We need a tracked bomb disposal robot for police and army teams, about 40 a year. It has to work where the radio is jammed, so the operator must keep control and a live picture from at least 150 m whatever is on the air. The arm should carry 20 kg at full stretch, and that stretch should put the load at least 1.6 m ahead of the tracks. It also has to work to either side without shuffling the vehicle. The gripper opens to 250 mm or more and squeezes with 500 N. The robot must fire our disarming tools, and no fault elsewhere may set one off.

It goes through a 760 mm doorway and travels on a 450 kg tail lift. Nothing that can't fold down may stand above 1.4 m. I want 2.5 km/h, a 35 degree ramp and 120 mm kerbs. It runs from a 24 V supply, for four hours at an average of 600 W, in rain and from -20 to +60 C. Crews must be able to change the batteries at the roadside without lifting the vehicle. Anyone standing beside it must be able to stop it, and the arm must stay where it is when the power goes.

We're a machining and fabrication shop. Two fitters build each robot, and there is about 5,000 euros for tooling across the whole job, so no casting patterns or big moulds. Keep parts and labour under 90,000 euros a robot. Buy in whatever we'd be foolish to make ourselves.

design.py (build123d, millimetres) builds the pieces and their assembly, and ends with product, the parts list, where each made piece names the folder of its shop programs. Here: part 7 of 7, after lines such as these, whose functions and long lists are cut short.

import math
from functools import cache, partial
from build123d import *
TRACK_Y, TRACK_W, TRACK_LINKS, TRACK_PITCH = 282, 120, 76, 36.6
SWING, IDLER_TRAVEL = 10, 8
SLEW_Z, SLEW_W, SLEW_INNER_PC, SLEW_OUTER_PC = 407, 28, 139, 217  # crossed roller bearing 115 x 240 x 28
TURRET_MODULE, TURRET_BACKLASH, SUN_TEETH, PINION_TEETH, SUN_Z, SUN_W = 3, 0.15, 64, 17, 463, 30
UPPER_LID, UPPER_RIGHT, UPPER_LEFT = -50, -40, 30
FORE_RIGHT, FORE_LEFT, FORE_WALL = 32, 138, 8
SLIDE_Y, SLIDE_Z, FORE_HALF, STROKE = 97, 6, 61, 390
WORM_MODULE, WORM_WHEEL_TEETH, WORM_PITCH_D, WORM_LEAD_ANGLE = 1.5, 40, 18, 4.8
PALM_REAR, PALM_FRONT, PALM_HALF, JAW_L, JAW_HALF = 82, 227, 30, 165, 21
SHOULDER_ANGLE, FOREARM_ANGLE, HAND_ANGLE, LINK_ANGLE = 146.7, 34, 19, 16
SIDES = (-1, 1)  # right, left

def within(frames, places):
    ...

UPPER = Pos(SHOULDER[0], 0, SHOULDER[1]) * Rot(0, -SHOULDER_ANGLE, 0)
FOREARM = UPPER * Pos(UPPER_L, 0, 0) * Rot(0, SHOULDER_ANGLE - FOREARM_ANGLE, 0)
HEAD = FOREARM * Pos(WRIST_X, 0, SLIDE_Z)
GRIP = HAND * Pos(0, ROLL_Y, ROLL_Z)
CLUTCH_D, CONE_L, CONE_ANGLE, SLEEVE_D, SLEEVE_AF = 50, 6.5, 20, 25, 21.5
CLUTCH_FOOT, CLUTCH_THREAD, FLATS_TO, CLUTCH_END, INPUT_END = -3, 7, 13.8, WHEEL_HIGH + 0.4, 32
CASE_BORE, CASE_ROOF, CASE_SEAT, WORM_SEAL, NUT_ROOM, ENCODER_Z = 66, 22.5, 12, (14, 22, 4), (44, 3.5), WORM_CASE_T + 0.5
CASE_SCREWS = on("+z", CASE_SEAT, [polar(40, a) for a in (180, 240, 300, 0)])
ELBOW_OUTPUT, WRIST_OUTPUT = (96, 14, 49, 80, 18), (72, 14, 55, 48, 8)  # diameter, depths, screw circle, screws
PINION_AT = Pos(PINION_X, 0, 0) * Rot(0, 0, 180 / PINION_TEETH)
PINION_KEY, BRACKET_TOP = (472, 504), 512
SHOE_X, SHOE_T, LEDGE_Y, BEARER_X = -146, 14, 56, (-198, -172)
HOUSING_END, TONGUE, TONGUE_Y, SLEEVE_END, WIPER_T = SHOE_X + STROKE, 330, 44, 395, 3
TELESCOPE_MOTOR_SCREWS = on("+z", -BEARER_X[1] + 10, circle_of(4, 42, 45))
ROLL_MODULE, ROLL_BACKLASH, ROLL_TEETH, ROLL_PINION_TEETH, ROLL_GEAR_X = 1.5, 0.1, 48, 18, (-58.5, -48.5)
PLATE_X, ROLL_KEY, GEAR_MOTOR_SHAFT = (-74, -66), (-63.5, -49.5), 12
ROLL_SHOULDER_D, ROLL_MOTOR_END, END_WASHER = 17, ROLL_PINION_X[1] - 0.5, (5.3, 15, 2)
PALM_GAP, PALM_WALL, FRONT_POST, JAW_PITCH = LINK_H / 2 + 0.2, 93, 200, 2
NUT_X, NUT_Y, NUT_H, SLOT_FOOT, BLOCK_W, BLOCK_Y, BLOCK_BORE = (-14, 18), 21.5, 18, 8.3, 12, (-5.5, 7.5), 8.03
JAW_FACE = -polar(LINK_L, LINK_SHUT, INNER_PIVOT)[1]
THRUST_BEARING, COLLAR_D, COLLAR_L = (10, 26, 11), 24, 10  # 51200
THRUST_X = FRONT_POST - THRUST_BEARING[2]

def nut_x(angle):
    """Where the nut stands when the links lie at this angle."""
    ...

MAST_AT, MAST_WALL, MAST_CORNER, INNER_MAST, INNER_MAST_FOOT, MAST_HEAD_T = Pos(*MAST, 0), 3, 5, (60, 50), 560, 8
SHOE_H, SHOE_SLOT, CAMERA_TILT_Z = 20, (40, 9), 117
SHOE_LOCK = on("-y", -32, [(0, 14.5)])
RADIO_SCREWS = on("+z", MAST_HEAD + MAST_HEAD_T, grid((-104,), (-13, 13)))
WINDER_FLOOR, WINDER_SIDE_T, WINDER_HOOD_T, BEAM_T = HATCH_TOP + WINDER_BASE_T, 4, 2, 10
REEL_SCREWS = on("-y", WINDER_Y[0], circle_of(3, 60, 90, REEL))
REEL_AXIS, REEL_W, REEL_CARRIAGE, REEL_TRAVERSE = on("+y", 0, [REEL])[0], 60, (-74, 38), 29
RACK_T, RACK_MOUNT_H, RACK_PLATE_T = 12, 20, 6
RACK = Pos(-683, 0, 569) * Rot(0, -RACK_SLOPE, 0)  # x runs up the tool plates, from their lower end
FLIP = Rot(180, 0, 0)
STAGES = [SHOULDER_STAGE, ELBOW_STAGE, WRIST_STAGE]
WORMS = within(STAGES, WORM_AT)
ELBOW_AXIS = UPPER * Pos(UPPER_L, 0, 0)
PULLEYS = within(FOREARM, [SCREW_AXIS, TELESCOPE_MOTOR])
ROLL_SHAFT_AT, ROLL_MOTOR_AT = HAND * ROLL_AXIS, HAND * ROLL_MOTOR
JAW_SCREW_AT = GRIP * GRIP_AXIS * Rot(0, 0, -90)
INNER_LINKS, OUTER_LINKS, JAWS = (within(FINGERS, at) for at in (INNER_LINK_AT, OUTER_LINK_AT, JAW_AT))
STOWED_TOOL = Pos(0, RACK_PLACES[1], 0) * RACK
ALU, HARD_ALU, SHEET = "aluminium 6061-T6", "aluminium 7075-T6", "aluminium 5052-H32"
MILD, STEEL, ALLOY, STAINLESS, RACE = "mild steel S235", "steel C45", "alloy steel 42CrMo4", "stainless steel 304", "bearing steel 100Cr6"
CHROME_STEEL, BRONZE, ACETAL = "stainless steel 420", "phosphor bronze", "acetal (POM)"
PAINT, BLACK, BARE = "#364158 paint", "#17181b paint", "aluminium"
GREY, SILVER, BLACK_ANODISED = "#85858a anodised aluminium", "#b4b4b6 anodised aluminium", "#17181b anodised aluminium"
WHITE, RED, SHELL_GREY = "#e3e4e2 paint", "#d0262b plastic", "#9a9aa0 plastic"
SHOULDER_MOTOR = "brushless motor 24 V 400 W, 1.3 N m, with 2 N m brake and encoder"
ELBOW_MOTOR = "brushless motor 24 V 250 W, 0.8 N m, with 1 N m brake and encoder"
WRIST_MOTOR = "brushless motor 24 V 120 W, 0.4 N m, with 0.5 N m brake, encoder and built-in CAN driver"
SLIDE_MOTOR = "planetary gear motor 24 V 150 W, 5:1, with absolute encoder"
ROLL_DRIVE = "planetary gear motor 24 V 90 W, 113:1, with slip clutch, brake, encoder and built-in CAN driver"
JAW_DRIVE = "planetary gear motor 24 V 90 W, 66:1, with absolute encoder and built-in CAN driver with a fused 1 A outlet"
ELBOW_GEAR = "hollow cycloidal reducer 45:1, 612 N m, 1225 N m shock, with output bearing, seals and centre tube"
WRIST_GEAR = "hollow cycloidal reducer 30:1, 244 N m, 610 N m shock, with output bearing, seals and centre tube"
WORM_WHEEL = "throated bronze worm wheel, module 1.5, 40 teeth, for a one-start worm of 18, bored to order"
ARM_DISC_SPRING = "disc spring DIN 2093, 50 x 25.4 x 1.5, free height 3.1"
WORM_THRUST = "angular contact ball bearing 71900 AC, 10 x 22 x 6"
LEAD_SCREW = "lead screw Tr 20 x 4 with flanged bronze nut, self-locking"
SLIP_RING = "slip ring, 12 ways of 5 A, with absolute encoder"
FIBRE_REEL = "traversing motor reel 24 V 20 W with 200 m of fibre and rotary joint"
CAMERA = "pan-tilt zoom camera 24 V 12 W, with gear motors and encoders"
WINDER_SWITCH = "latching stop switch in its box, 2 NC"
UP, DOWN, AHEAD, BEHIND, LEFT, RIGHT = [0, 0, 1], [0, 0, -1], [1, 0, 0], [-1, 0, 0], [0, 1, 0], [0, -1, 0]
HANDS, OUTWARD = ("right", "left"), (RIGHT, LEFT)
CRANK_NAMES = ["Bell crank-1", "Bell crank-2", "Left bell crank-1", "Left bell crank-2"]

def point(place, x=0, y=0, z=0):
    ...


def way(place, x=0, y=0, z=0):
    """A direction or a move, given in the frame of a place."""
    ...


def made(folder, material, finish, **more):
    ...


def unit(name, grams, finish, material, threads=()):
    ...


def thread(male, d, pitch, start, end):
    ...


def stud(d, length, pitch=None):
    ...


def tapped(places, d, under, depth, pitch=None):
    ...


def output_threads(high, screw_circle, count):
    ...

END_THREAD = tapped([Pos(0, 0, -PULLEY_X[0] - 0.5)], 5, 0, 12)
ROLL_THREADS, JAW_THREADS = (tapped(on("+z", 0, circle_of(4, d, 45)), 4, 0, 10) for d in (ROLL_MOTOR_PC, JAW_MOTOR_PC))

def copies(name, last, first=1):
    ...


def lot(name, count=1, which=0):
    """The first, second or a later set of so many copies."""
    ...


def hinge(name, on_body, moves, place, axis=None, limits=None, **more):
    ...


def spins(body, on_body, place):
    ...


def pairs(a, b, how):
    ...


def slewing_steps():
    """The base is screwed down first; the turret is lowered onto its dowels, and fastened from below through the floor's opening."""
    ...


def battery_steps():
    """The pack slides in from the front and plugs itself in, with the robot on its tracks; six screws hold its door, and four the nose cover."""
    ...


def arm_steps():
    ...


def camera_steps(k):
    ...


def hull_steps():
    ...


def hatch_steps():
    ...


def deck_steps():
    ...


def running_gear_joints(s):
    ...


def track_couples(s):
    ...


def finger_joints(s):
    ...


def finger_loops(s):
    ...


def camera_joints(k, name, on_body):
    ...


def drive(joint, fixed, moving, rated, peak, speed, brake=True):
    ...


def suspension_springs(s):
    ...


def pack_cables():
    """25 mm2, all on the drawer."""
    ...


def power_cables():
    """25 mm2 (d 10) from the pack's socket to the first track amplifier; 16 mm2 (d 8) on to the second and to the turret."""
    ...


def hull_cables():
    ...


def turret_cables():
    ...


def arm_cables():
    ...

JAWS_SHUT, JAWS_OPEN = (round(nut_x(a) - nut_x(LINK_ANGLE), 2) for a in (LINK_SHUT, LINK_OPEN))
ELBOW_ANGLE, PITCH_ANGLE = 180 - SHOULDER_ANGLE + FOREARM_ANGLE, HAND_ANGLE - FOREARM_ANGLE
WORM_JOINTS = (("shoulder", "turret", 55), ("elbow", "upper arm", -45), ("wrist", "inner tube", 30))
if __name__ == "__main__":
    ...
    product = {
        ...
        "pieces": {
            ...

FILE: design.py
            "Worm case seal": unit("shaft seal 14 x 22 x 4 NBR", 2, "black rubber", "rubber NBR"),
            "Filler plug": {"bought": "ISO7380 M6x6"},
            "Worm end cap": unit("sealing end cap 16 x 4 NBR", 2, "black rubber", "rubber NBR"),
            "Worm": made("worm", ALLOY, "steel"),

            "Worm bearing outer": unit(WORM_THRUST, 6, "steel", RACE),
            "Worm bearing inner": unit(WORM_THRUST, 3, "steel", RACE),
            "Worm shim": unit("shim ring 16 x 22, from a set of 0.3 to 0.7 in steps of 0.02", 0.7, "steel", "spring steel"),
            "Worm set screw": {"bought": "ISO4026 M4x4"},
            "Shoulder motor": unit(SHOULDER_MOTOR, 2100, BLACK, STEEL),
            "Shoulder motor shaft": unit(SHOULDER_MOTOR, 12, "steel", ALLOY),
            "Elbow motor": unit(ELBOW_MOTOR, 1600, BLACK, STEEL),
            "Elbow motor shaft": unit(ELBOW_MOTOR, 12, "steel", ALLOY),
            "Wrist motor": unit(WRIST_MOTOR, 1220, BLACK, STEEL),
            "Wrist motor shaft": unit(WRIST_MOTOR, 12, "steel", ALLOY),
            "Worm motor screw": {"bought": "ISO4762 M5x16"},
            "Clutch hub": made("clutch_hub", ALLOY, "steel", threads=[thread(True, SLEEVE_D, 1.5, (0, 0, CLUTCH_FOOT), (0, 0, CLUTCH_THREAD))]),
            "Hub washer": unit("bronze thrust washer 14 x 26 x 1", 3, "bronze", BRONZE),
            "Worm wheel": unit(WORM_WHEEL, 138, "bronze", BRONZE),
            "Pressure plate": made("pressure_plate", STEEL, "steel"),
            "Disc spring": unit(ARM_DISC_SPRING, 17, "blackened steel", "spring steel"),
            "Elbow disc spring": unit(ARM_DISC_SPRING, 17, "blackened steel", "spring steel"),
            "Wrist disc spring": unit("disc spring DIN 2093 C, 50 x 25.4 x 1.25, free height 2.85", 14, "blackened steel", "spring steel"),
            "Clutch nut": unit("self-locking slotted nut KM5, M25 x 1.5", 25, "steel", STEEL, tapped([FLIP], 25, 0, 7, 1.5)),
            "Encoder ring": unit("magnetic ring 32 of an absolute multiturn encoder", 15, "blackened steel", STEEL),
            "Encoder reader": unit("read head of an absolute multiturn encoder, 5 V", 12, "black plastic", "PA6-GF30"),
            "Reader screw": {"bought": "ISO4762 M3x10"},
            # Upper arm and elbow
            "Upper arm": made("upper_arm", ALU, PAINT),
            "Upper arm lid": made("upper_arm_lid", ALU, PAINT),
            "Lid screw": {"bought": "ISO4762 M4x16"},
            "Lid edge screw": {"bought": "ISO4762 M4x12"},
            "Arm buffer": unit("rubber buffer 20 x 24 M6", 16, "black rubber", "rubber", stud(6, 8)),
            "Arm gland": unit("right-angle cable gland M20 x 1.5", 35, "black plastic", "PA6", stud(20, 6, 1.5)),
            "Harness cover": made("harness_cover", ALU, PAINT),
            "Harness cover screw": {"bought": "ISO7380 M4x10"},
            "Rim screw": {"bought": "ISO4762 M5x10"},
            "Elbow reducer": unit(ELBOW_GEAR, 1700, "steel", STEEL, tapped(CASE_SCREWS, 5, CASE_SEAT, 10)),
            "Elbow reducer output": unit(ELBOW_GEAR, 1900, "steel", ALLOY, output_threads(*ELBOW_OUTPUT[2:])),
            "Elbow reducer input": unit(ELBOW_GEAR, 70, "steel", ALLOY),
            "Elbow reducer screw": {"bought": "ISO4762 M5x16"},
            "Reducer dowel": {"bought": "ISO2338 5x16"},
            # Forearm and telescope
            "Elbow housing": made("elbow_housing", ALU, PAINT),
            "Elbow screw": {"bought": "ISO4762 M6x20"},
            "Duct cover": made("duct_cover", SHEET, BARE),
            "Duct screw": {"bought": "ISO7380 M3x8"},
            "Core clip": unit("flat cable clip 14 x 3 for an M3 screw", 0.7, "black plastic", "PA6"),
            "Clip screw": {"bought": "ISO4762 M3x8"},
            "Elbow cover": made("elbow_cover", ALU, PAINT),
            "Elbow cover screw": {"bought": "ISO7380 M4x12"},
            "Status lamp": unit("LED signal lamp M16, green, 24 V", 15, "#2fb56a plastic", "PC", stud(16, 8, 1.5)),
            "Elbow socket": unit("keyed panel socket M16 with square flange and cap, IP67", 30, BLACK, ALU, stud(16, 8, 1.5)),
            "Accessory socket": unit("keyed Ethernet socket M16 with square flange and cap, IP67", 45, "#5b5a48 paint", ALU, stud(16, 8, 1.5)),
            "Panel screw": {"bought": "ISO7380 M4x8"},
            "Elbow vent": unit("drain and pressure vent M16", 6, "black plastic", "PA6", stud(16, 8, 1.5)),
            "Lead seal": unit("rubber cable seal, hole 12.5, bore 4", 1, "black rubber", "rubber"),
            "Screw bearer": made("screw_bearer", HARD_ALU, BARE),
            "Bearer screw": {"bought": "ISO4762 M6x70"},
            "Screw bearing outer": {"bought": "BEARING 6201"},
            "Screw bearing inner": {"bought": "BEARING 6201"},
            "Screw spacer": made("screw_spacer", MILD, "zinc steel"),
            "Lead screw": unit(LEAD_SCREW, 950, "steel", STEEL, END_THREAD),
            "Lead nut": unit(LEAD_SCREW, 210, "bronze", BRONZE),
            "Lead nut screw": {"bought": "ISO4762 M5x30"},
            "Telescope motor": unit(SLIDE_MOTOR, 1150, BLACK, STEEL, tapped(TELESCOPE_MOTOR_SCREWS, 5, 10, 11)),
            "Telescope motor shaft": unit(SLIDE_MOTOR, 60, "steel", ALLOY, END_THREAD),
            "Telescope motor screw": {"bought": "ISO4762 M5x20"},
            "Pulley": unit("toothed pulley HTD 5M, 24 teeth, 9 wide", 42, BARE, ALU),
            "Pulley key": unit("parallel key DIN6885 A 4 x 4 x 12", 1.4, "steel", STEEL),
            "Pulley washer": unit("thick washer DIN 7349, 5.3 x 15 x 2", 2.4, "zinc steel", MILD),
            "Pulley screw": {"bought": "ISO7380 M5x12"},
            "Toothed belt": unit("toothed belt HTD 350-5M, 9 wide", 11, "black rubber", "rubber"),
            "Slide buffer": unit("rubber buffer 15 x 12 M4", 5, "black rubber", "rubber", stud(4, 8)),
            "Cable guide": made("cable_guide", STAINLESS, "stainless steel"),
            "Guide sleeve": made("guide_sleeve", ALU, PAINT),
            "Sleeve screw": {"bought": "ISO4762 M6x16"},
            "Slide liner": made("slide_liner", ACETAL, "black plastic"),
            "Wiper lip": made("wiper_lip", "rubber NBR", "black rubber"),
            "Wiper plate": made("wiper_plate", ALU, PAINT),
            "Wiper screw": {"bought": "ISO7380 M4x12"},
            "Inner tube": made("inner_tube", ALU, GREY),
            "Tube flange": made("tube_flange", ALU, GREY),
            "Tube plug": made("tube_plug", ALU, BARE),
            "Screw guard": made("screw_guard", ALU, BARE),
            "Plug screw": {"bought": "ISO10642 M5x12"},
            "Slide shoe": made("slide_shoe", ACETAL, "black plastic"),
            # Wrist
            "Wrist head": made("wrist_head", ALU, PAINT),
            "Flange screw": {"bought": "ISO4762 M6x20"},
            "Head cover": made("head_cover", ALU, PAINT),
            "Head cover screw": {"bought": "ISO7380 M4x12"},
            "Wrist reducer": unit(WRIST_GEAR, 2150, "steel", STEEL, tapped(CASE_SCREWS, 5, CASE_SEAT, 10)),
            "Wrist reducer output": unit(WRIST_GEAR, 1200, "steel", ALLOY, output_threads(*WRIST_OUTPUT[2:])),
            "Wrist reducer input": unit(WRIST_GEAR, 75, "steel", ALLOY),
            "Wrist reducer screw": {"bought": "ISO4762 M5x45"},
            "Wrist frame": made("wrist_frame", HARD_ALU, SILVER),
            "Pitch screw": {"bought": "ISO4762 M6x16"},
            "Roll bearing outer": unit("ball bearing 6810-2RS, 50 x 65 x 7", 32, "steel", RACE),
            "Roll bearing inner": unit("ball bearing 6810-2RS, 50 x 65 x 7", 20, "steel", RACE),
            "Roll seal": unit("shaft seal 52 x 65 x 8 NBR", 14, "black rubber", "rubber NBR"),
            "Roll shaft": made("roll_shaft", STAINLESS, "stainless steel"),
            "Roll gear": made("roll_gear", ALLOY, "steel"),
            "Roll gear screw": {"bought": "ISO4026 M4x8"},
            "Roll motor plate": made("roll_motor_plate", HARD_ALU, BARE),
            "Plate screw": {"bought": "ISO4762 M5x35"},
            "Roll grommet": unit("rubber grommet, hole 13, bore 8, panel 8", 1.5, "black rubber", "rubber"),
            "Roll motor": unit(ROLL_DRIVE, 770, BLACK, STEEL, ROLL_THREADS),
            "Roll motor shaft": unit(ROLL_DRIVE, 40, "steel", ALLOY, tapped([Pos(0, 0, ROLL_MOTOR_END)], 5, 0, 12)),
            "Roll motor screw": {"bought": "ISO4762 M4x12"},
            "Roll key": unit("parallel key DIN6885 A 4 x 4 x 14", 1.6, "steel", STEEL),
            "Roll pinion": made("roll_pinion", ALLOY, "steel"),
            "Roll pinion washer": unit("thick washer DIN 7349, 5.3 x 15 x 2", 2.4, "zinc steel", MILD),
            "Roll pinion screw": {"bought": "ISO7380 M5x12"},
            "Slip ring": unit(SLIP_RING, 70, "black plastic", "PA6-GF30"),
            "Slip ring rotor": unit(SLIP_RING, 25, "black plastic", "PA6-GF30"),
            "Slip ring screw": {"bought": "ISO4762 M3x10"},
            "Wrist rear shell": made("wrist_rear_shell", "ASA", SHELL_GREY),
            "Wrist front shell": made("wrist_front_shell", "ASA", SHELL_GREY),
            "Rear shell screw": {"bought": "ISO7380 M3x10"},
            "Front shell screw": {"bought": "ISO7380 M3x10"},
            # Gripper
            "Jaw motor": unit(JAW_DRIVE, 780, BLACK, STEEL, JAW_THREADS),
            "Jaw motor shaft": unit(JAW_DRIVE, 42, "steel", ALLOY),
            "Jaw motor screw": {"bought": "ISO4762 M4x12"},
            "Tool dowel": {"bought": "ISO2338 6x12"},
            "Tool screw": {"bought": "ISO4762 M6x16"},
            "Palm": made("palm", HARD_ALU, SILVER),
            "Palm lid": made("palm_lid", HARD_ALU, SILVER),
            "Palm screw": {"bought": "ISO4762 M5x16"},
            "Palm pin": {"bought": "ISO2338 8x60"},
            "Grip screw": made("grip_screw", STAINLESS, "stainless steel", threads=[thread(True, 14, JAW_PITCH, (0, 0, 106), (0, 0, THRUST_X))]),
            "Grip pin": unit("slotted spring pin ISO 8752 4 x 20, heavy duty, 11.24 kN", 1.172, "oiled spring steel", "spring steel"),
            "Thrust washer": unit("bronze thrust washer 12 x 20 x 2", 3, "bronze", BRONZE),
            "Thrust bearing": unit("banded stainless thrust ball bearing 51200, 10 x 26 x 11, packed with waterproof grease", 30, "stainless steel", "stainless steel 440C"),
            "Thrust collar": made("thrust_collar", STAINLESS, "stainless steel", threads=[thread(False, 14, JAW_PITCH, (0, 0, THRUST_X - COLLAR_L), (0, 0, THRUST_X))]),
            "Grip nut": made("grip_nut", BRONZE, "bronze", threads=[thread(False, 14, JAW_PITCH, (NUT_X[0], 0, 0), (NUT_X[1], 0, 0))]),
            "Inner link": made("inner_link", HARD_ALU, SILVER),
            "Crank pin": unit("hardened stainless dowel pin ISO 8734 C1, 8 x 36", 14, "stainless steel", CHROME_STEEL),
            "Slide block": made("slide_block", CHROME_STEEL, "stainless steel"),
            "Outer link": made("outer_link", HARD_ALU, SILVER),
            "Link pin": {"bought": "ISO2338 8x36"},
            "Jaw": made("jaw", HARD_ALU, SILVER),
            "Jaw pad": made("jaw_pad", HARD_ALU, SILVER),
            "Pad screw": {"bought": "ISO4762 M3x12"},
            "Jaw plate": made("jaw_plate", ALU, BLACK_ANODISED),
            "Jaw plate screw": {"bought": "ISO7380 M3x8"},
            "Gripper camera": unit("gripper camera with ring lamp and laser rangefinder, 24 V 5 W", 560, SILVER, ALU),
            "Gripper camera screw": {"bought": "ISO4762 M5x20"},
            # Mast and cameras
            "Mast": made("mast", ALU, BLACK),
            "Mast foot": made("mast_foot", ALU, BLACK),
            "Bolt sleeve": made("bolt_sleeve", STAINLESS, "stainless steel"),
            "Mast bolt": {"bought": "ISO4017 M8x90"},
            "Mast nut": {"bought": "ISO4032 M8"},
            "Mast foot screw": {"bought": "ISO4762 M6x16"},
            "Inner mast": made("inner_mast", ALU, BLACK),
            "Mast head": made("mast_head", ALU, BLACK),
            "Mast liner": made("mast_liner", "ASA", "black plastic"),
            "Pin sleeve": made("pin_sleeve", STAINLESS, "stainless steel"),
            "Mast pin": {"bought": "ISO4017 M8x70"},
            "Mast pin nut": {"bought": "ISO4032 M8"},
            "Cable chain": unit("cable chain 16 x 36, 30 links", 260, "black plastic", "PA6-GF30"),
            "Chain screw": {"bought": "ISO4017 M3x8"},
            "Radio": unit("mesh radio 24 V 10 W", 330, "#c9ccd0 paint", ALU, tapped(RADIO_SCREWS, 4, MAST_HEAD_T, 10)),
            "Radio screw": {"bought": "ISO4762 M4x16"},
            "Antenna": unit("rod antenna M5", 25, "black plastic", "TPU", stud(5, MAST_HEAD_T)),
            "Camera shoe": made("camera_shoe", ALU, BLACK_ANODISED),
            "Shoe screw": {"bought": "ISO4762 M6x10"},
            "Shoe lock screw": {"bought": "ISO4762 M6x25"},
            "Camera base": unit(CAMERA, 380, WHITE, ALU, tapped(within(Pos(0, 0, -SHOE_H), SHOE_LOCK), 6, 12, 16)),
            "Camera yoke": unit(CAMERA, 480, WHITE, ALU),
            "Camera head": unit(CAMERA, 560, WHITE, ALU),
            # Fibre winder and magazine
            "Winder base": made("winder_base", ALU, BLACK),
            "Winder side": made("winder_side", ALU, BLACK),
            "Winder hood": made("winder_hood", SHEET, BLACK),
            "Winder screw": {"bought": "ISO4762 M6x20"},
            "Fibre reel": unit(FIBRE_REEL, 1500, BLACK, ALU, tapped(REEL_SCREWS, 6, WINDER_SIDE_T, 14)),
            "Reel carriage": unit(FIBRE_REEL, 1300, BLACK, ALU),
            "Reel drum": unit(FIBRE_REEL, 1400, "#e8641e plastic", "PA6"),
            "Reel screw": {"bought": "ISO7380 M6x16"},
            "Fibre guide": unit("spring guide tube M16, 490 long", 110, "#b9a98f plastic", "PA6", stud(16, 8, 1.5)),
            "Fibre guide nut": unit("panel nut M16 x 1.5", 11, "brass", "brass C360", tapped([FLIP], 16, 0, 5, 1.5)),
            "Fibre nozzle": made("fibre_nozzle", ALU, BLACK_ANODISED),
            "Winder grommet": unit("rubber grommet, hole 12, bore 7, panel 2", 1, "black rubber", "rubber"),
            "Winder switch": unit(WINDER_SWITCH, 60, "black plastic", "PA6"),
            "Red button": unit(WINDER_SWITCH, 8, RED, "PA6"),
            "Switch screw": {"bought": "ISO4762 M4x25"},
            "Rack beam": made("rack_beam", ALU, BLACK),
            "Rack bracket": made("rack_bracket", ALU, BLACK),
            "Rack mount": unit("rubber mount 20 x 20 M6, stud and tapped hole", 18, "black rubber", "rubber", stud(6, 9) + tapped([Pos(0, 0, RACK_MOUNT_H)], 6, 0, 8)),
            "Rack plate": made("rack_plate", ALU, BLACK_ANODISED),
            "Rack screw": {"bought": "ISO10642 M6x12"},
            "Stowed tool": dict(unit("cutter on its eared plate", 1400, "blackened steel", STEEL), prop=True),
        },
        "bodies": {
            "hull": ["Hull belly-1"],
            "right sprocket": ["Track motor output-1", "Drive bearing cone-1", "Drive bearing cone-2", "Drive shaft-1", "Drive lock nut-1", "Drive key-1",
                "Sprocket-1", "Sprocket hub-1", *copies("Sprocket bolt", 3), *copies("Hub screw", 12)],
            "left sprocket": ["Track motor output-2", "Drive bearing cone-3", "Drive bearing cone-4", "Drive shaft-2", "Drive lock nut-2", "Drive key-2",
                "Sprocket-2", "Sprocket hub-2", *copies("Sprocket bolt", 6, 4), *copies("Hub screw", 24, 13)],
            "right crank 1": ["Bell crank-1", "Pivot shaft-1", "Pivot seal-1", "Pivot washer-1", "Pivot screw-1", "Post washer-2", "Spring post-2",
                "Spring post-3", "Wheel axle-2", "Axle screw-2", "Wheel bearing inner-3", "Wheel bearing inner-4", "Wheel spacer-2", "Wheel nut-2"],
            "right crank 2": ["Bell crank-2", "Pivot shaft-2", "Pivot seal-2", "Pivot washer-2", "Pivot screw-2", "Post washer-3", "Spring post-4",
                "Wheel axle-3", "Axle screw-3", "Wheel bearing inner-5", "Wheel bearing inner-6", "Wheel spacer-3", "Wheel nut-3"],
            "left crank 1": ["Left bell crank-1", "Pivot shaft-3", "Pivot seal-3", "Pivot washer-3", "Pivot screw-3", "Post washer-5", "Spring post-6",
                "Spring post-7", "Wheel axle-7", "Axle screw-7", "Wheel bearing inner-13", "Wheel bearing inner-14", "Wheel spacer-7", "Wheel nut-7"],
            "left crank 2": ["Left bell crank-2", "Pivot shaft-4", "Pivot seal-4", "Pivot washer-4", "Pivot screw-4", "Post washer-6", "Spring post-8",
                "Wheel axle-8", "Axle screw-8", "Wheel bearing inner-15", "Wheel bearing inner-16", "Wheel spacer-8", "Wheel nut-8"],
            "right slider": ["Tensioner slider-1", "Tension bolt-1", "Tension bolt-2", "Tension nut-1", "Tension nut-2", "Jam nut-1", "Jam nut-2", "Wheel axle-5", "Axle screw-5",
                "Wheel bearing inner-9", "Wheel bearing inner-10", "Wheel spacer-5", "Wheel nut-5"],
            "left slider": ["Tensioner slider-2", "Tension bolt-3", "Tension bolt-4", "Tension nut-3", "Tension nut-4", "Jam nut-3", "Jam nut-4", "Wheel axle-10", "Axle screw-10",
                "Wheel bearing inner-19", "Wheel bearing inner-20", "Wheel spacer-10", "Wheel nut-10"],
            "right wheel 1": ["Wheel-1", "Wheel bearing outer-1", "Wheel bearing outer-2", "Wheel cap-1", "Wheel cap ring-1"],
            "right wheel 2": ["Wheel-2", "Wheel bearing outer-3", "Wheel bearing outer-4", "Wheel cap-2", "Wheel cap ring-2"],
            "right wheel 3": ["Wheel-3", "Wheel bearing outer-5", "Wheel bearing outer-6", "Wheel cap-3", "Wheel cap ring-3"],
            "right wheel 4": ["Wheel-4", "Wheel bearing outer-7", "Wheel bearing outer-8", "Wheel cap-4", "Wheel cap ring-4"],
            "right idler": ["Wheel-5", "Wheel bearing outer-9", "Wheel bearing outer-10", "Wheel cap-5", "Wheel cap ring-5"],
            "left wheel 1": ["Wheel-6", "Wheel bearing outer-11", "Wheel bearing outer-12", "Wheel cap-6", "Wheel cap ring-6"],
            "left wheel 2": ["Wheel-7", "Wheel bearing outer-13", "Wheel bearing outer-14", "Wheel cap-7", "Wheel cap ring-7"],
            "left wheel 3": ["Wheel-8", "Wheel bearing outer-15", "Wheel bearing outer-16", "Wheel cap-8", "Wheel cap ring-8"],
            "left wheel 4": ["Wheel-9", "Wheel bearing outer-17", "Wheel bearing outer-18", "Wheel cap-9", "Wheel cap ring-9"],
            "left idler": ["Wheel-10", "Wheel bearing outer-19", "Wheel bearing outer-20", "Wheel cap-10", "Wheel cap ring-10"],
            "right roller": ["Return roller-1", "Roller bearing outer-1", "Roller bearing outer-2", "Roller cap-1", "Roller cap ring-1"],
            "left roller": ["Return roller-2", "Roller bearing outer-3", "Roller bearing outer-4", "Roller cap-2", "Roller cap ring-2"],
            "turret": ["Slewing outer ring-1", *copies("Slewing outer screw", 12), "Turret ring-1", "Turret floor-1", "Turret motor bracket-1",
                *copies("Motor bracket screw", 3), "Turret motor-1", *copies("Turret motor screw", 4), *copies("Floor dowel", 4), "Right cheek-1",
                "Left cheek-1", *copies("Cheek screw", 4), "Turret front-1", "Front screw-1", "Front screw-2", *copies("Front foot screw", 4),
                "Centre cover-1", *copies("Centre screw", 4), "Right hood-1", "Left hood-1", "Right rim-1", "Left rim-1", *copies("Hood screw", 8),
                "Right cover-1", "Left cover-1", *copies("Cover screw", 22), "Junction grommet-1", "Junction box-1", *copies("Junction screw", 4),
                "Loudspeaker-1", *copies("Speaker screw", 4), "Front camera-1", "Front camera screw-1", "Front camera screw-2", "Microphone-1",
                "Microphone-2", "Tool socket-1", "Rear camera-1", "Satellite antenna-1", *copies("Roof screw", 4), "Axis amplifier-1", "Axis amplifier-2",
                *copies("Amplifier screw", 4), "Shoulder reducer-1", *copies("Reducer screw", 12), "Drum cap-1", *copies("Drum cap screw", 3),
                "Bearing cup-1", *copies("Cup screw", 6), "Shoulder bearing outer-1", "Cross bearing outer-1", "Worm case-1", *copies("Case screw", 4),
                "Worm bearing outer-1", "Worm bearing outer-2", "Shoulder motor-1", "Worm motor screw-1", "Worm motor screw-2", "Encoder reader-1",
                "Reader screw-1", "Reader screw-2", "Worm case seal-1", "Worm end cap-1", "Filler plug-1", "Turret slip ring rotor-1", "Slip ring fork-1", *copies("Fork screw", 2),
                "Right seam-1", "Left seam-1", "Cable eye-2", "Cable eye nut-1", "Turret node-1", *copies("Node screw", 2), "Tool interface-1", *copies("Interface screw", 2), "Worm shim-1"],
            "turret pinion": ["Turret motor shaft-1", "Turret key-1", "Turret pinion-1", "Pinion washer-1", "Pinion screw-1"],
            "upper arm": ["Axis amplifier-3", "Amplifier screw-5", "Amplifier screw-6", "Shoulder reducer output-1", "Trunnion-1",
                *copies("Arm hub screw", 12), "Shoulder bearing inner-1", "Worm case-2", *copies("Case screw", 8, 5), "Worm bearing outer-3",
                "Worm bearing outer-4", "Elbow motor-1", "Worm motor screw-3", "Worm motor screw-4", "Encoder reader-2", "Reader screw-3", "Reader screw-4",
                "Upper arm-1", "Upper arm lid-1", *copies("Lid screw", 16), *copies("Lid edge screw", 9), *copies("Arm buffer", 3), "Arm gland-1",
                "Elbow reducer-1", *copies("Elbow reducer screw", 15), "Reducer dowel-1", "Worm case seal-2", "Worm end cap-2", "Filler plug-2", "Harness cover-1",
                *copies("Harness cover screw", 4), *copies("Rim screw", 4), "Worm shim-2"],
            "forearm": ["Axis amplifier-4", *copies("Amplifier screw", 8, 7), "Arm node-1", *copies("Node screw", 4, 3), "Elbow reducer output-1", "Elbow housing-1",
                *copies("Elbow screw", 17), "Elbow cover-1", *copies("Elbow cover screw", 10), "Status lamp-1", *copies("Elbow socket", 2), "Screw bearer-1",
                *copies("Bearer screw", 3), "Screw bearing outer-1", "Screw bearing outer-2", "Telescope motor-1", *copies("Telescope motor screw", 4),
                "Toothed belt-1", "Slide buffer-1", "Cable guide-1", "Guide sleeve-1", *copies("Sleeve screw", 6), "Slide liner-1", "Wiper plate-1",
                *copies("Wiper screw", 4), "Camera shoe-2", "Shoe screw-3", "Shoe screw-4", "Shoe lock screw-2", "Camera base-2", "Wiper lip-1",
                "Accessory socket-1", *copies("Panel screw", 4), "Elbow vent-1", "Lead seal-1", "Tool interface-2", *copies("Interface screw", 4, 3), "Fuse block-1",
                *copies("Fuse block screw", 2), "Duct cover-1", *copies("Duct screw", 5), *copies("Core clip", 2), *copies("Clip screw", 2)],
            "shoulder wheel": ["Shoulder reducer input-1", "Cross bearing inner-1", "Cross shaft-1", "Clutch hub-1", "Hub washer-1",
                "Worm wheel-1", "Pressure plate-1", "Disc spring-1", "Clutch nut-1", "Encoder ring-1"],
            "inner tube": ["Worm case-3", *copies("Case screw", 12, 9), "Worm bearing outer-5", "Worm bearing outer-6", "Wrist motor-1",
                "Worm motor screw-5", "Worm motor screw-6", "Encoder reader-3", "Reader screw-5", "Reader screw-6", "Lead nut-1",
                *copies("Lead nut screw", 4), "Inner tube-1", "Tube flange-1", "Tube plug-1", *copies("Plug screw", 4), "Slide shoe-1", "Wrist head-1",
                *copies("Flange screw", 6), "Head cover-1", *copies("Head cover screw", 5), "Wrist reducer-1", *copies("Wrist reducer screw", 12),
                "Reducer dowel-2", "Worm case seal-3", "Worm end cap-3", "Filler plug-3", "Screw guard-1", "Worm shim-3"],
            "shoulder worm": ["Worm-1", "Worm bearing inner-1", "Worm bearing inner-2", "Worm set screw-1", "Shoulder motor shaft-1"],
            "elbow worm": ["Worm-2", "Worm bearing inner-3", "Worm bearing inner-4", "Worm set screw-2", "Elbow motor shaft-1"],
            "wrist worm": ["Worm-3", "Worm bearing inner-5", "Worm bearing inner-6", "Worm set screw-3", "Wrist motor shaft-1"],
            "elbow wheel": ["Clutch hub-2", "Hub washer-2", "Worm wheel-2", "Pressure plate-2", "Elbow disc spring-1", "Clutch nut-2",
                "Encoder ring-2", "Elbow reducer input-1"],
            "wrist wheel": ["Clutch hub-3", "Hub washer-3", "Worm wheel-3", "Pressure plate-3", "Wrist disc spring-1", "Clutch nut-3",
                "Encoder ring-3", "Wrist reducer input-1"],
            "lead screw": ["Screw bearing inner-1", "Screw bearing inner-2", "Screw spacer-1", "Lead screw-1", "Pulley-1", "Pulley key-1", "Pulley washer-1", "Pulley screw-1"],
            "telescope pulley": ["Telescope motor shaft-1", "Pulley-2", "Pulley key-2", "Pulley washer-2", "Pulley screw-2"],
            "wrist": ["Wrist reducer output-1", "Wrist frame-1", *copies("Pitch screw", 8), "Roll bearing outer-1", "Roll bearing outer-2", "Roll seal-1",
                "Roll motor plate-1", *copies("Plate screw", 3), "Roll grommet-1", "Roll motor-1", *copies("Roll motor screw", 4), "Slip ring-1",
                "Slip ring screw-1", "Slip ring screw-2", "Wrist rear shell-1", "Wrist front shell-1", *copies("Rear shell screw", 3),
                *copies("Front shell screw", 4)],
            "gripper": ["Roll bearing inner-1", "Roll bearing inner-2", "Roll shaft-1", "Roll gear-1", *copies("Roll gear screw", 3), "Slip ring rotor-1",
                "Jaw motor-1", *copies("Jaw motor screw", 4), "Tool dowel-1", *copies("Tool screw", 4), "Palm-1", "Palm lid-1", *copies("Palm screw", 4),
                *copies("Palm pin", 4), "Thrust washer-1", "Thrust bearing-1", "Gripper camera-1", "Gripper camera screw-1", "Gripper camera screw-2"],
            "roll pinion": ["Roll motor shaft-1", "Roll key-1", "Roll pinion-1", "Roll pinion washer-1", "Roll pinion screw-1"],
            "jaw screw": ["Jaw motor shaft-1", "Grip screw-1", "Grip pin-1", "Thrust collar-1"],
            "grip nut": ["Grip nut-1"],
            "right slide block": ["Slide block-1"],
            "left slide block": ["Slide block-2"],
            "right inner link": ["Inner link-1", "Crank pin-1", "Link pin-1"],
            "left inner link": ["Inner link-2", "Crank pin-2", "Link pin-3"],
            "right outer link": ["Outer link-1", "Link pin-2"],
            "left outer link": ["Outer link-2", "Link pin-4"],
            "right jaw": ["Jaw-1", "Jaw plate-1", *copies("Jaw plate screw", 4), "Jaw pad-1", *copies("Pad screw", 4)],
            "left jaw": ["Jaw-2", "Jaw plate-2", *copies("Jaw plate screw", 8, 5), "Jaw pad-2", *copies("Pad screw", 8, 5)],
            "mast yoke": ["Camera yoke-1"],
            "elbow yoke": ["Camera yoke-2"],
            "mast camera": ["Camera head-1"],
            "elbow camera": ["Camera head-2"],
            "stowed tool": ["Stowed tool-1"],
            "reel carriage": ["Reel carriage-1"],
            "reel drum": ["Reel drum-1"],
        },
        "joins": [
            *[["Hull belly-1", name, "weld"] for name in ("Hull side-1", "Hull side-2", "Deck-1", "Floor ring-1", *lot("Rear rib", 2), *lot("Battery rail", 2))],
            *[["Bulkhead-1", name, "weld"] for name in ("Hull belly-1", "Hull side-1", "Hull side-2", "Deck-1")], *pairs(lot("Hull side", 2), lot("Side rib", 2), "weld"),
            *[["Nose cover-1", name, "weld"] for name in ("Bumper-1", *lot("Nose rib", 2))], ["Name plate-1", "Nose cover-1", "glue"], ["Door seal-1", "Battery door-1", "glue"],
            *[[f"Terminal cap-{k + 1}", f"Battery-{k // 2 + 1}", "press"] for k in range(8)],
            *pairs(lot("Hull side", 2), lot("Tray ledge", 2), "weld"), *pairs(lot("Hull side", 2), 2 * ["Deck-1"], "weld"),
            *[[f"Pivot boss-{k + 1}", f"Hull side-{k // 2 + 1}", "weld"] for k in range(4)],
            *[[f"Tread pad-{k + 1}", f"Track chain-{k // TRACK_LINKS + 1}", "glue"] for k in range(2 * TRACK_LINKS)],  # bonded as the rubber cures
            *pairs(lot("Drive seal", 2), lot("Drive housing", 2), "press"),
            *[[f"Pivot bush-{k + 1}", f"Hull side-{k // 2 + 1}", "press"] for k in range(4)], *pairs(lot("Pivot shaft", 4), CRANK_NAMES, "press"),
            *[[f"Wheel bearing outer-{k + 1}", f"Wheel-{k // 2 + 1}", "press"] for k in range(20)], *pairs(lot("Wheel cap", 10), lot("Wheel", 10), "press"),
            *pairs(lot("Wheel cap ring", 10), lot("Wheel cap", 10), "press"), *pairs(lot("Roller cap ring", 2), lot("Roller cap", 2), "press"),  # stretched onto the grooves' floors
            *[[f"Roller bearing outer-{k + 1}", f"Return roller-{k // 2 + 1}", "press"] for k in range(4)], *pairs(lot("Roller cap", 2), lot("Return roller", 2), "press"),
            *[[f"Drive bearing cup-{k + 1}", f"Drive housing-{k // 2 + 1}", "press"] for k in range(4)],
            *pairs(lot("Floor dowel", 4), 4 * ["Turret floor-1"], "press"),
            ["Right rim-1", "Right hood-1", "weld"], ["Left rim-1", "Left hood-1", "weld"],
            *pairs(lot("Base dowel", 4), 2 * ["Deck-1"] + 2 * ["Turret base-1"], "press"), *pairs(lot("Reducer dowel", 2), ["Upper arm-1", "Wrist head-1"], "press"),
            *[[f"{side} seam-1", name, "glue"] for side in ("Right", "Left") for name in (f"{side} cheek-1", "Centre cover-1")],
            # Bearing journals and lip seals are drawn at their nominal sizes; k6 and the rubber give the interference
            ["Shoulder bearing outer-1", "Bearing cup-1", "press"], ["Shoulder bearing inner-1", "Trunnion-1", "press"],
            ["Cross bearing outer-1", "Bearing cup-1", "press"], ["Cross bearing inner-1", "Cross shaft-1", "press"],
            *[[f"Worm bearing inner-{k + 1}", f"Worm-{k // 2 + 1}", "press"] for k in range(6)], *pairs(lot("Worm case seal", 3), lot("Worm case", 3), "press"),
            *pairs(lot("Worm end cap", 3), lot("Worm case", 3), "press"),
            *pairs(lot("Encoder ring", 3), ["Cross shaft-1", "Elbow reducer input-1", "Wrist reducer input-1"], "glue"),
            *pairs(lot("Screw bearing outer", 2), 2 * ["Screw bearer-1"], "press"), *pairs(lot("Screw bearing inner", 2), 2 * ["Lead screw-1"], "press"),
            ["Cable guide-1", "Screw bearer-1", "glue"], ["Screw guard-1", "Tube plug-1", "glue"], ["Lead seal-1", "Elbow housing-1", "press"], ["Tube flange-1", "Inner tube-1", "weld"],
            *pairs(lot("Roll bearing outer", 2), 2 * ["Wrist frame-1"], "press"), ["Roll seal-1", "Wrist frame-1", "press"], ["Roll gear-1", "Roll shaft-1", "press"],
            ["Tool dowel-1", "Roll shaft-1", "press"], ["Grip pin-1", "Jaw motor shaft-1", "press"], *pairs(lot("Palm pin", 4), 4 * ["Palm-1"], "press"),
            *pairs(lot("Crank pin", 2), lot("Inner link", 2), "press"), *pairs(lot("Link pin", 4), ["Inner link-1", "Outer link-1", "Inner link-2", "Outer link-2"], "press"),
            ["Mast foot-1", "Mast-1", "weld"], ["Mast head-1", "Inner mast-1", "weld"],
            *[[side, name, "weld"] for side in lot("Winder side", 2) for name in ("Winder base-1", "Winder hood-1", "Rack beam-1")],
            *pairs(lot("Rack bracket", 6), 6 * ["Rack beam-1"], "weld"), ["Fibre nozzle-1", "Fibre guide-1", "glue"],
        ],
        # The ranges are the controller's, which also keeps the arm clear of hull, mast and ground.
        # On a slope it shortens the arm's reach by the tilt sensor on its board, and stops the tracks if the arm is already out too far.
        "joints": [
            *running_gear_joints(0), *running_gear_joints(1),
            hinge("turret", "hull", "turret", Pos(0, 0, SLEW_Z + SLEW_W / 2), UP, (-205, 205)),
            hinge("shoulder", "turret", "upper arm", UPPER, RIGHT, (-67 - SHOULDER_ANGLE, 162 - SHOULDER_ANGLE)),
            hinge("elbow", "upper arm", "forearm", ELBOW_AXIS * Pos(0, UPPER_LEFT, 0), RIGHT, (20 - ELBOW_ANGLE, 240 - ELBOW_ANGLE)),
            {"name": "telescope", "type": "slide", "on": "forearm", "moves": "inner tube", "at": point(FOREARM, SLEEVE_END, SLIDE_Y, SLIDE_Z), "axis": way(FOREARM, x=1), "range": [0, STROKE]},
            hinge("wrist pitch", "inner tube", "wrist", HEAD * Pos(0, FORE_RIGHT, 0), RIGHT, (-95 - PITCH_ANGLE, 120 - PITCH_ANGLE)),
            hinge("wrist roll", "wrist", "gripper", ROLL_SHAFT_AT),
            {"name": "jaws", "type": "slide", "on": "gripper", "moves": "grip nut", "at": point(GRIP, nut_x(LINK_ANGLE)), "axis": way(GRIP, x=1), "range": [JAWS_SHUT, JAWS_OPEN]},
            *finger_joints(0), *finger_joints(1), *camera_joints(0, "mast", "hull"), *camera_joints(1, "elbow", "forearm"),
            {"name": "tool change", "type": "slide", "on": "hull", "moves": "stowed tool", "at": point(STOWED_TOOL, 150), "axis": way(RACK, x=1), "range": [0, 80], "comes_out": True},
            {"name": "reel traverse", "type": "slide", "on": "hull", "moves": "reel carriage", "at": point(REEL_AXIS), "axis": LEFT, "range": [-REEL_TRAVERSE, REEL_TRAVERSE]},
            hinge("reel", "reel carriage", "reel drum", REEL_AXIS),
            spins("turret pinion", "turret", PINION_AT * Pos(0, 0, BRACKET_TOP)),
            *[spins(f"{joint} wheel", body, STAGES[k]) for k, (joint, body, ratio) in enumerate(WORM_JOINTS)],
            *[spins(f"{joint} worm", body, WORMS[k]) for k, (joint, body, ratio) in enumerate(WORM_JOINTS)],
            *[spins(body, "forearm", at * Pos(0, 0, -BEARER_X[1])) for body, at in zip(("lead screw", "telescope pulley"), PULLEYS)],
            spins("roll pinion", "wrist", ROLL_MOTOR_AT * Pos(0, 0, PLATE_X[0])), spins("jaw screw", "gripper", JAW_SCREW_AT * Pos(0, 0, FRONT_POST)),
        ],
        "stops": [
            {"joint": "telescope", "at": 0, "between": ["Slide shoe-1", "Slide buffer-1"]}, {"joint": "telescope", "at": STROKE, "between": ["Slide shoe-1", "Guide sleeve-1"]},
            {"joint": "tool change", "at": 0, "between": ["Stowed tool-1", "Rack plate-3"]},
            *[{"joint": "reel traverse", "at": s * REEL_TRAVERSE, "between": ["Reel carriage-1", "Fibre reel-1"]} for s in SIDES],
            {"joint": "jaws", "at": JAWS_SHUT, "between": ["Jaw-1", "Jaw-2"]}, {"joint": "jaws", "at": JAWS_OPEN, "between": ["Grip nut-1", "Palm-1"]},
            *[{"joint": f"{HANDS[k // 2]} suspension {k % 2 + 1}", "at": end, "between": [CRANK_NAMES[k], f"Crank stop-{k + 1}"]} for k in range(4) for end in (0, SWING)],
            *[{"joint": f"{side} tensioner", "at": -IDLER_TRAVEL, "between": [f"Tensioner slider-{n}", f"Tensioner guide-{n}"]} for n, side in enumerate(HANDS, 1)],
            *[{"joint": f"{side} tensioner", "at": 0, "between": [f"Wheel-{5 * n}", f"Track chain-{n}"]} for n, side in enumerate(HANDS, 1)],
        ],
        "loops": finger_loops(0) + finger_loops(1),
        "couples": [
            *track_couples(0), *track_couples(1),
            {"follows": "turret pinion", "drive": "turret", "ratio": SUN_TEETH / PINION_TEETH, "between": ["Turret pinion-1", "Sun gear-1"], "planet": True},
            *[{"follows": f"{joint} wheel", "drive": axis, "ratio": ratio, "between": [f"{joint.title()} reducer input-1", f"{joint.title()} reducer output-1"], "unit": True}
              for (joint, body, ratio), axis in zip(WORM_JOINTS, ("shoulder", "elbow", "wrist pitch"))],
            *[{"follows": f"{joint} worm", "drive": f"{joint} wheel", "ratio": WORM_WHEEL_TEETH, "between": [f"Worm-{n}", f"Worm wheel-{n}"]} for n, (joint, body, ratio) in enumerate(WORM_JOINTS, 1)],
            {"follows": "lead screw", "drive": "telescope", "ratio": 360 / 4, "between": ["Lead screw-1", "Lead nut-1"], "unit": True},
            {"follows": "telescope pulley", "drive": "lead screw", "between": ["Pulley-2", "Pulley-1"], "belt": "Toothed belt-1"},
            {"follows": "roll pinion", "drive": "wrist roll", "ratio": -ROLL_TEETH / ROLL_PINION_TEETH, "between": ["Roll pinion-1", "Roll gear-1"]},
            {"follows": "jaw screw", "drive": "jaws", "ratio": -360 / JAW_PITCH, "between": ["Grip screw-1", "Grip nut-1"]},
        ],
        "springs": suspension_springs(0) + suspension_springs(1),
        "drives": [
            *[drive(f"{side} track", f"Track motor-{n}", f"Track motor output-{n}", 140, 360, 300) for n, side in enumerate(HANDS, 1)],
            drive("turret", "Turret motor-1", "Turret motor shaft-1", 500, 700, 15),
            drive("shoulder", "Shoulder motor-1", "Shoulder motor shaft-1", 1100, 1200, 8),  # capped below the clutch's 1320
            drive("elbow", "Elbow motor-1", "Elbow motor shaft-1", 600, 850, 10),
            drive("telescope", "Telescope motor-1", "Telescope motor shaft-1", 1200, 2500, 40, False),
            drive("wrist pitch", "Wrist motor-1", "Wrist motor shaft-1", 200, 280, 15),
            drive("wrist roll", "Roll motor-1", "Roll motor shaft-1", 40, 60, 60),
            drive("jaws", "Jaw motor-1", "Jaw motor shaft-1", 10000, 11000, 1.5, False),  # at the nut: 600 N on each jaw
            *[drive(f"{name} camera pan", f"Camera base-{n}", f"Camera yoke-{n}", 1, 2, 60, False) for n, name in enumerate(("mast", "elbow"), 1)],
            *[drive(f"{name} camera tilt", f"Camera yoke-{n}", f"Camera head-{n}", 1, 2, 60, False) for n, name in enumerate(("mast", "elbow"), 1)],
            drive("reel", "Reel carriage-1", "Reel drum-1", 0.8, 1.5, 1060, False), drive("reel traverse", "Fibre reel-1", "Reel carriage-1", 60, 100, 8, False),
        ],
        "tools": [{"on": "Jaw pad-2", "at": point(JAWS[1], JAW_L - 35, JAW_FACE), "payload_kg": 20}],

        # Rails. 24 V, 2 x 2 blocks of 60 Ah, through the 150 A fuse on the drawer and the pack plug to the bus bars: the main switch, which also
        # opens on a low pack, and ahead of it the charge socket on a 25 A breaker.
        # 24 V from the contactor: each track amplifier (50 A), and through the 80 A breaker and the turret's slip ring the junction box.
        # Its fuses feed turret and shoulder (50 A, 10 mm2), the elbow (20 A, 2.5 mm2), the forearm (20 A, 2.5 mm2) and the turret's firing unit (2 A).
        # The forearm's fuse block feeds the telescope and the hand (15 A and 1.5 mm2 each), the arm node with its camera and lamp, and the
        # elbow's firing unit (2 A and 0.5 mm2 each).
        # 24 V from the power board's relay and 5 A fuse: the reel (1 A).
        # 24 V live with the main switch, from the board's other 5 A fuse: mast camera and radio (1 A), and the 12 V converter.
        # 12 V 3 A: turret node, driving cameras and sound (1.5 A); controller, which makes 3.3 V, video switch and fibre converter (0.8 A).
        # Each motor has its own amplifier on the CAN bus, which also takes its brake and encoders: tracks on the tray; turret and shoulder
        # on the left cheek; elbow in the upper arm; telescope in the elbow housing. Pitch, roll and jaw motors have theirs built in, so that
        # one hybrid cable (24 V, CAN, Ethernet) serves the hand, the jaws and their camera through the wrist's slip ring.
        # Driving cameras, satellite antenna, microphones and loudspeaker go to the turret node; elbow and gripper cameras, lamp and accessory
        # socket to the arm node. Ethernet runs from the arm node to the turret node, and through the slip ring to the video switch and the fibre.
        # Each firing unit sits beside its sockets and is armed over CAN, so no firing pair crosses a joint or shares a cable or plug.
        # The turret's slip ring uses 5 of its 8 signal ways: CAN 2, 12 V and its return 2, screen 1.
        # The wrist's has 3 ways side by side for each pole (15 A), CAN 2 and Ethernet 4; the gripper camera hangs on the jaw driver's 1 A outlet.
        # Both stop buttons and the controller's watchdog lie in series with the coils of contactor and relay: any of them cuts tracks, turret,
        # arm, reel and tools. The mast camera, with its 1 N m pan and tilt, stays on so that the operator still sees.
        "cables": pack_cables() + power_cables() + hull_cables() + turret_cables() + arm_cables(),
        "order": [*hull_steps(), *slewing_steps(), *battery_steps(), *hatch_steps(), *deck_steps(), *arm_steps(), *camera_steps(1)],
        "show": [
            {"move": {"right track": 240, "left track": 240, "mast camera pan": 25, "reel": 470, "reel traverse": 2.6}, "seconds": 1},
            {"move": {"shoulder": -95, "elbow": 35, "wrist pitch": 5, "jaws": JAWS_OPEN, "elbow camera tilt": -15}, "seconds": 1.6},
            {"move": {"telescope": STROKE, "wrist roll": 90}, "seconds": 1},
            {"move": {"jaws": JAWS_SHUT + 4}, "seconds": 0.6},
            {"move": {"shoulder": -55, "elbow": 55, "turret": 70, "wrist pitch": -25, "mast camera pan": 60}, "seconds": 1.4},
            {"move": {"telescope": 0, "wrist roll": 0}, "seconds": 0.8},
        ],
        "spec": {"grams": 383000, "volts": 24, "watts": 600, "run_hours": 4, "use": "vehicle, outdoor", "celsius": [-20, 60]},
    }
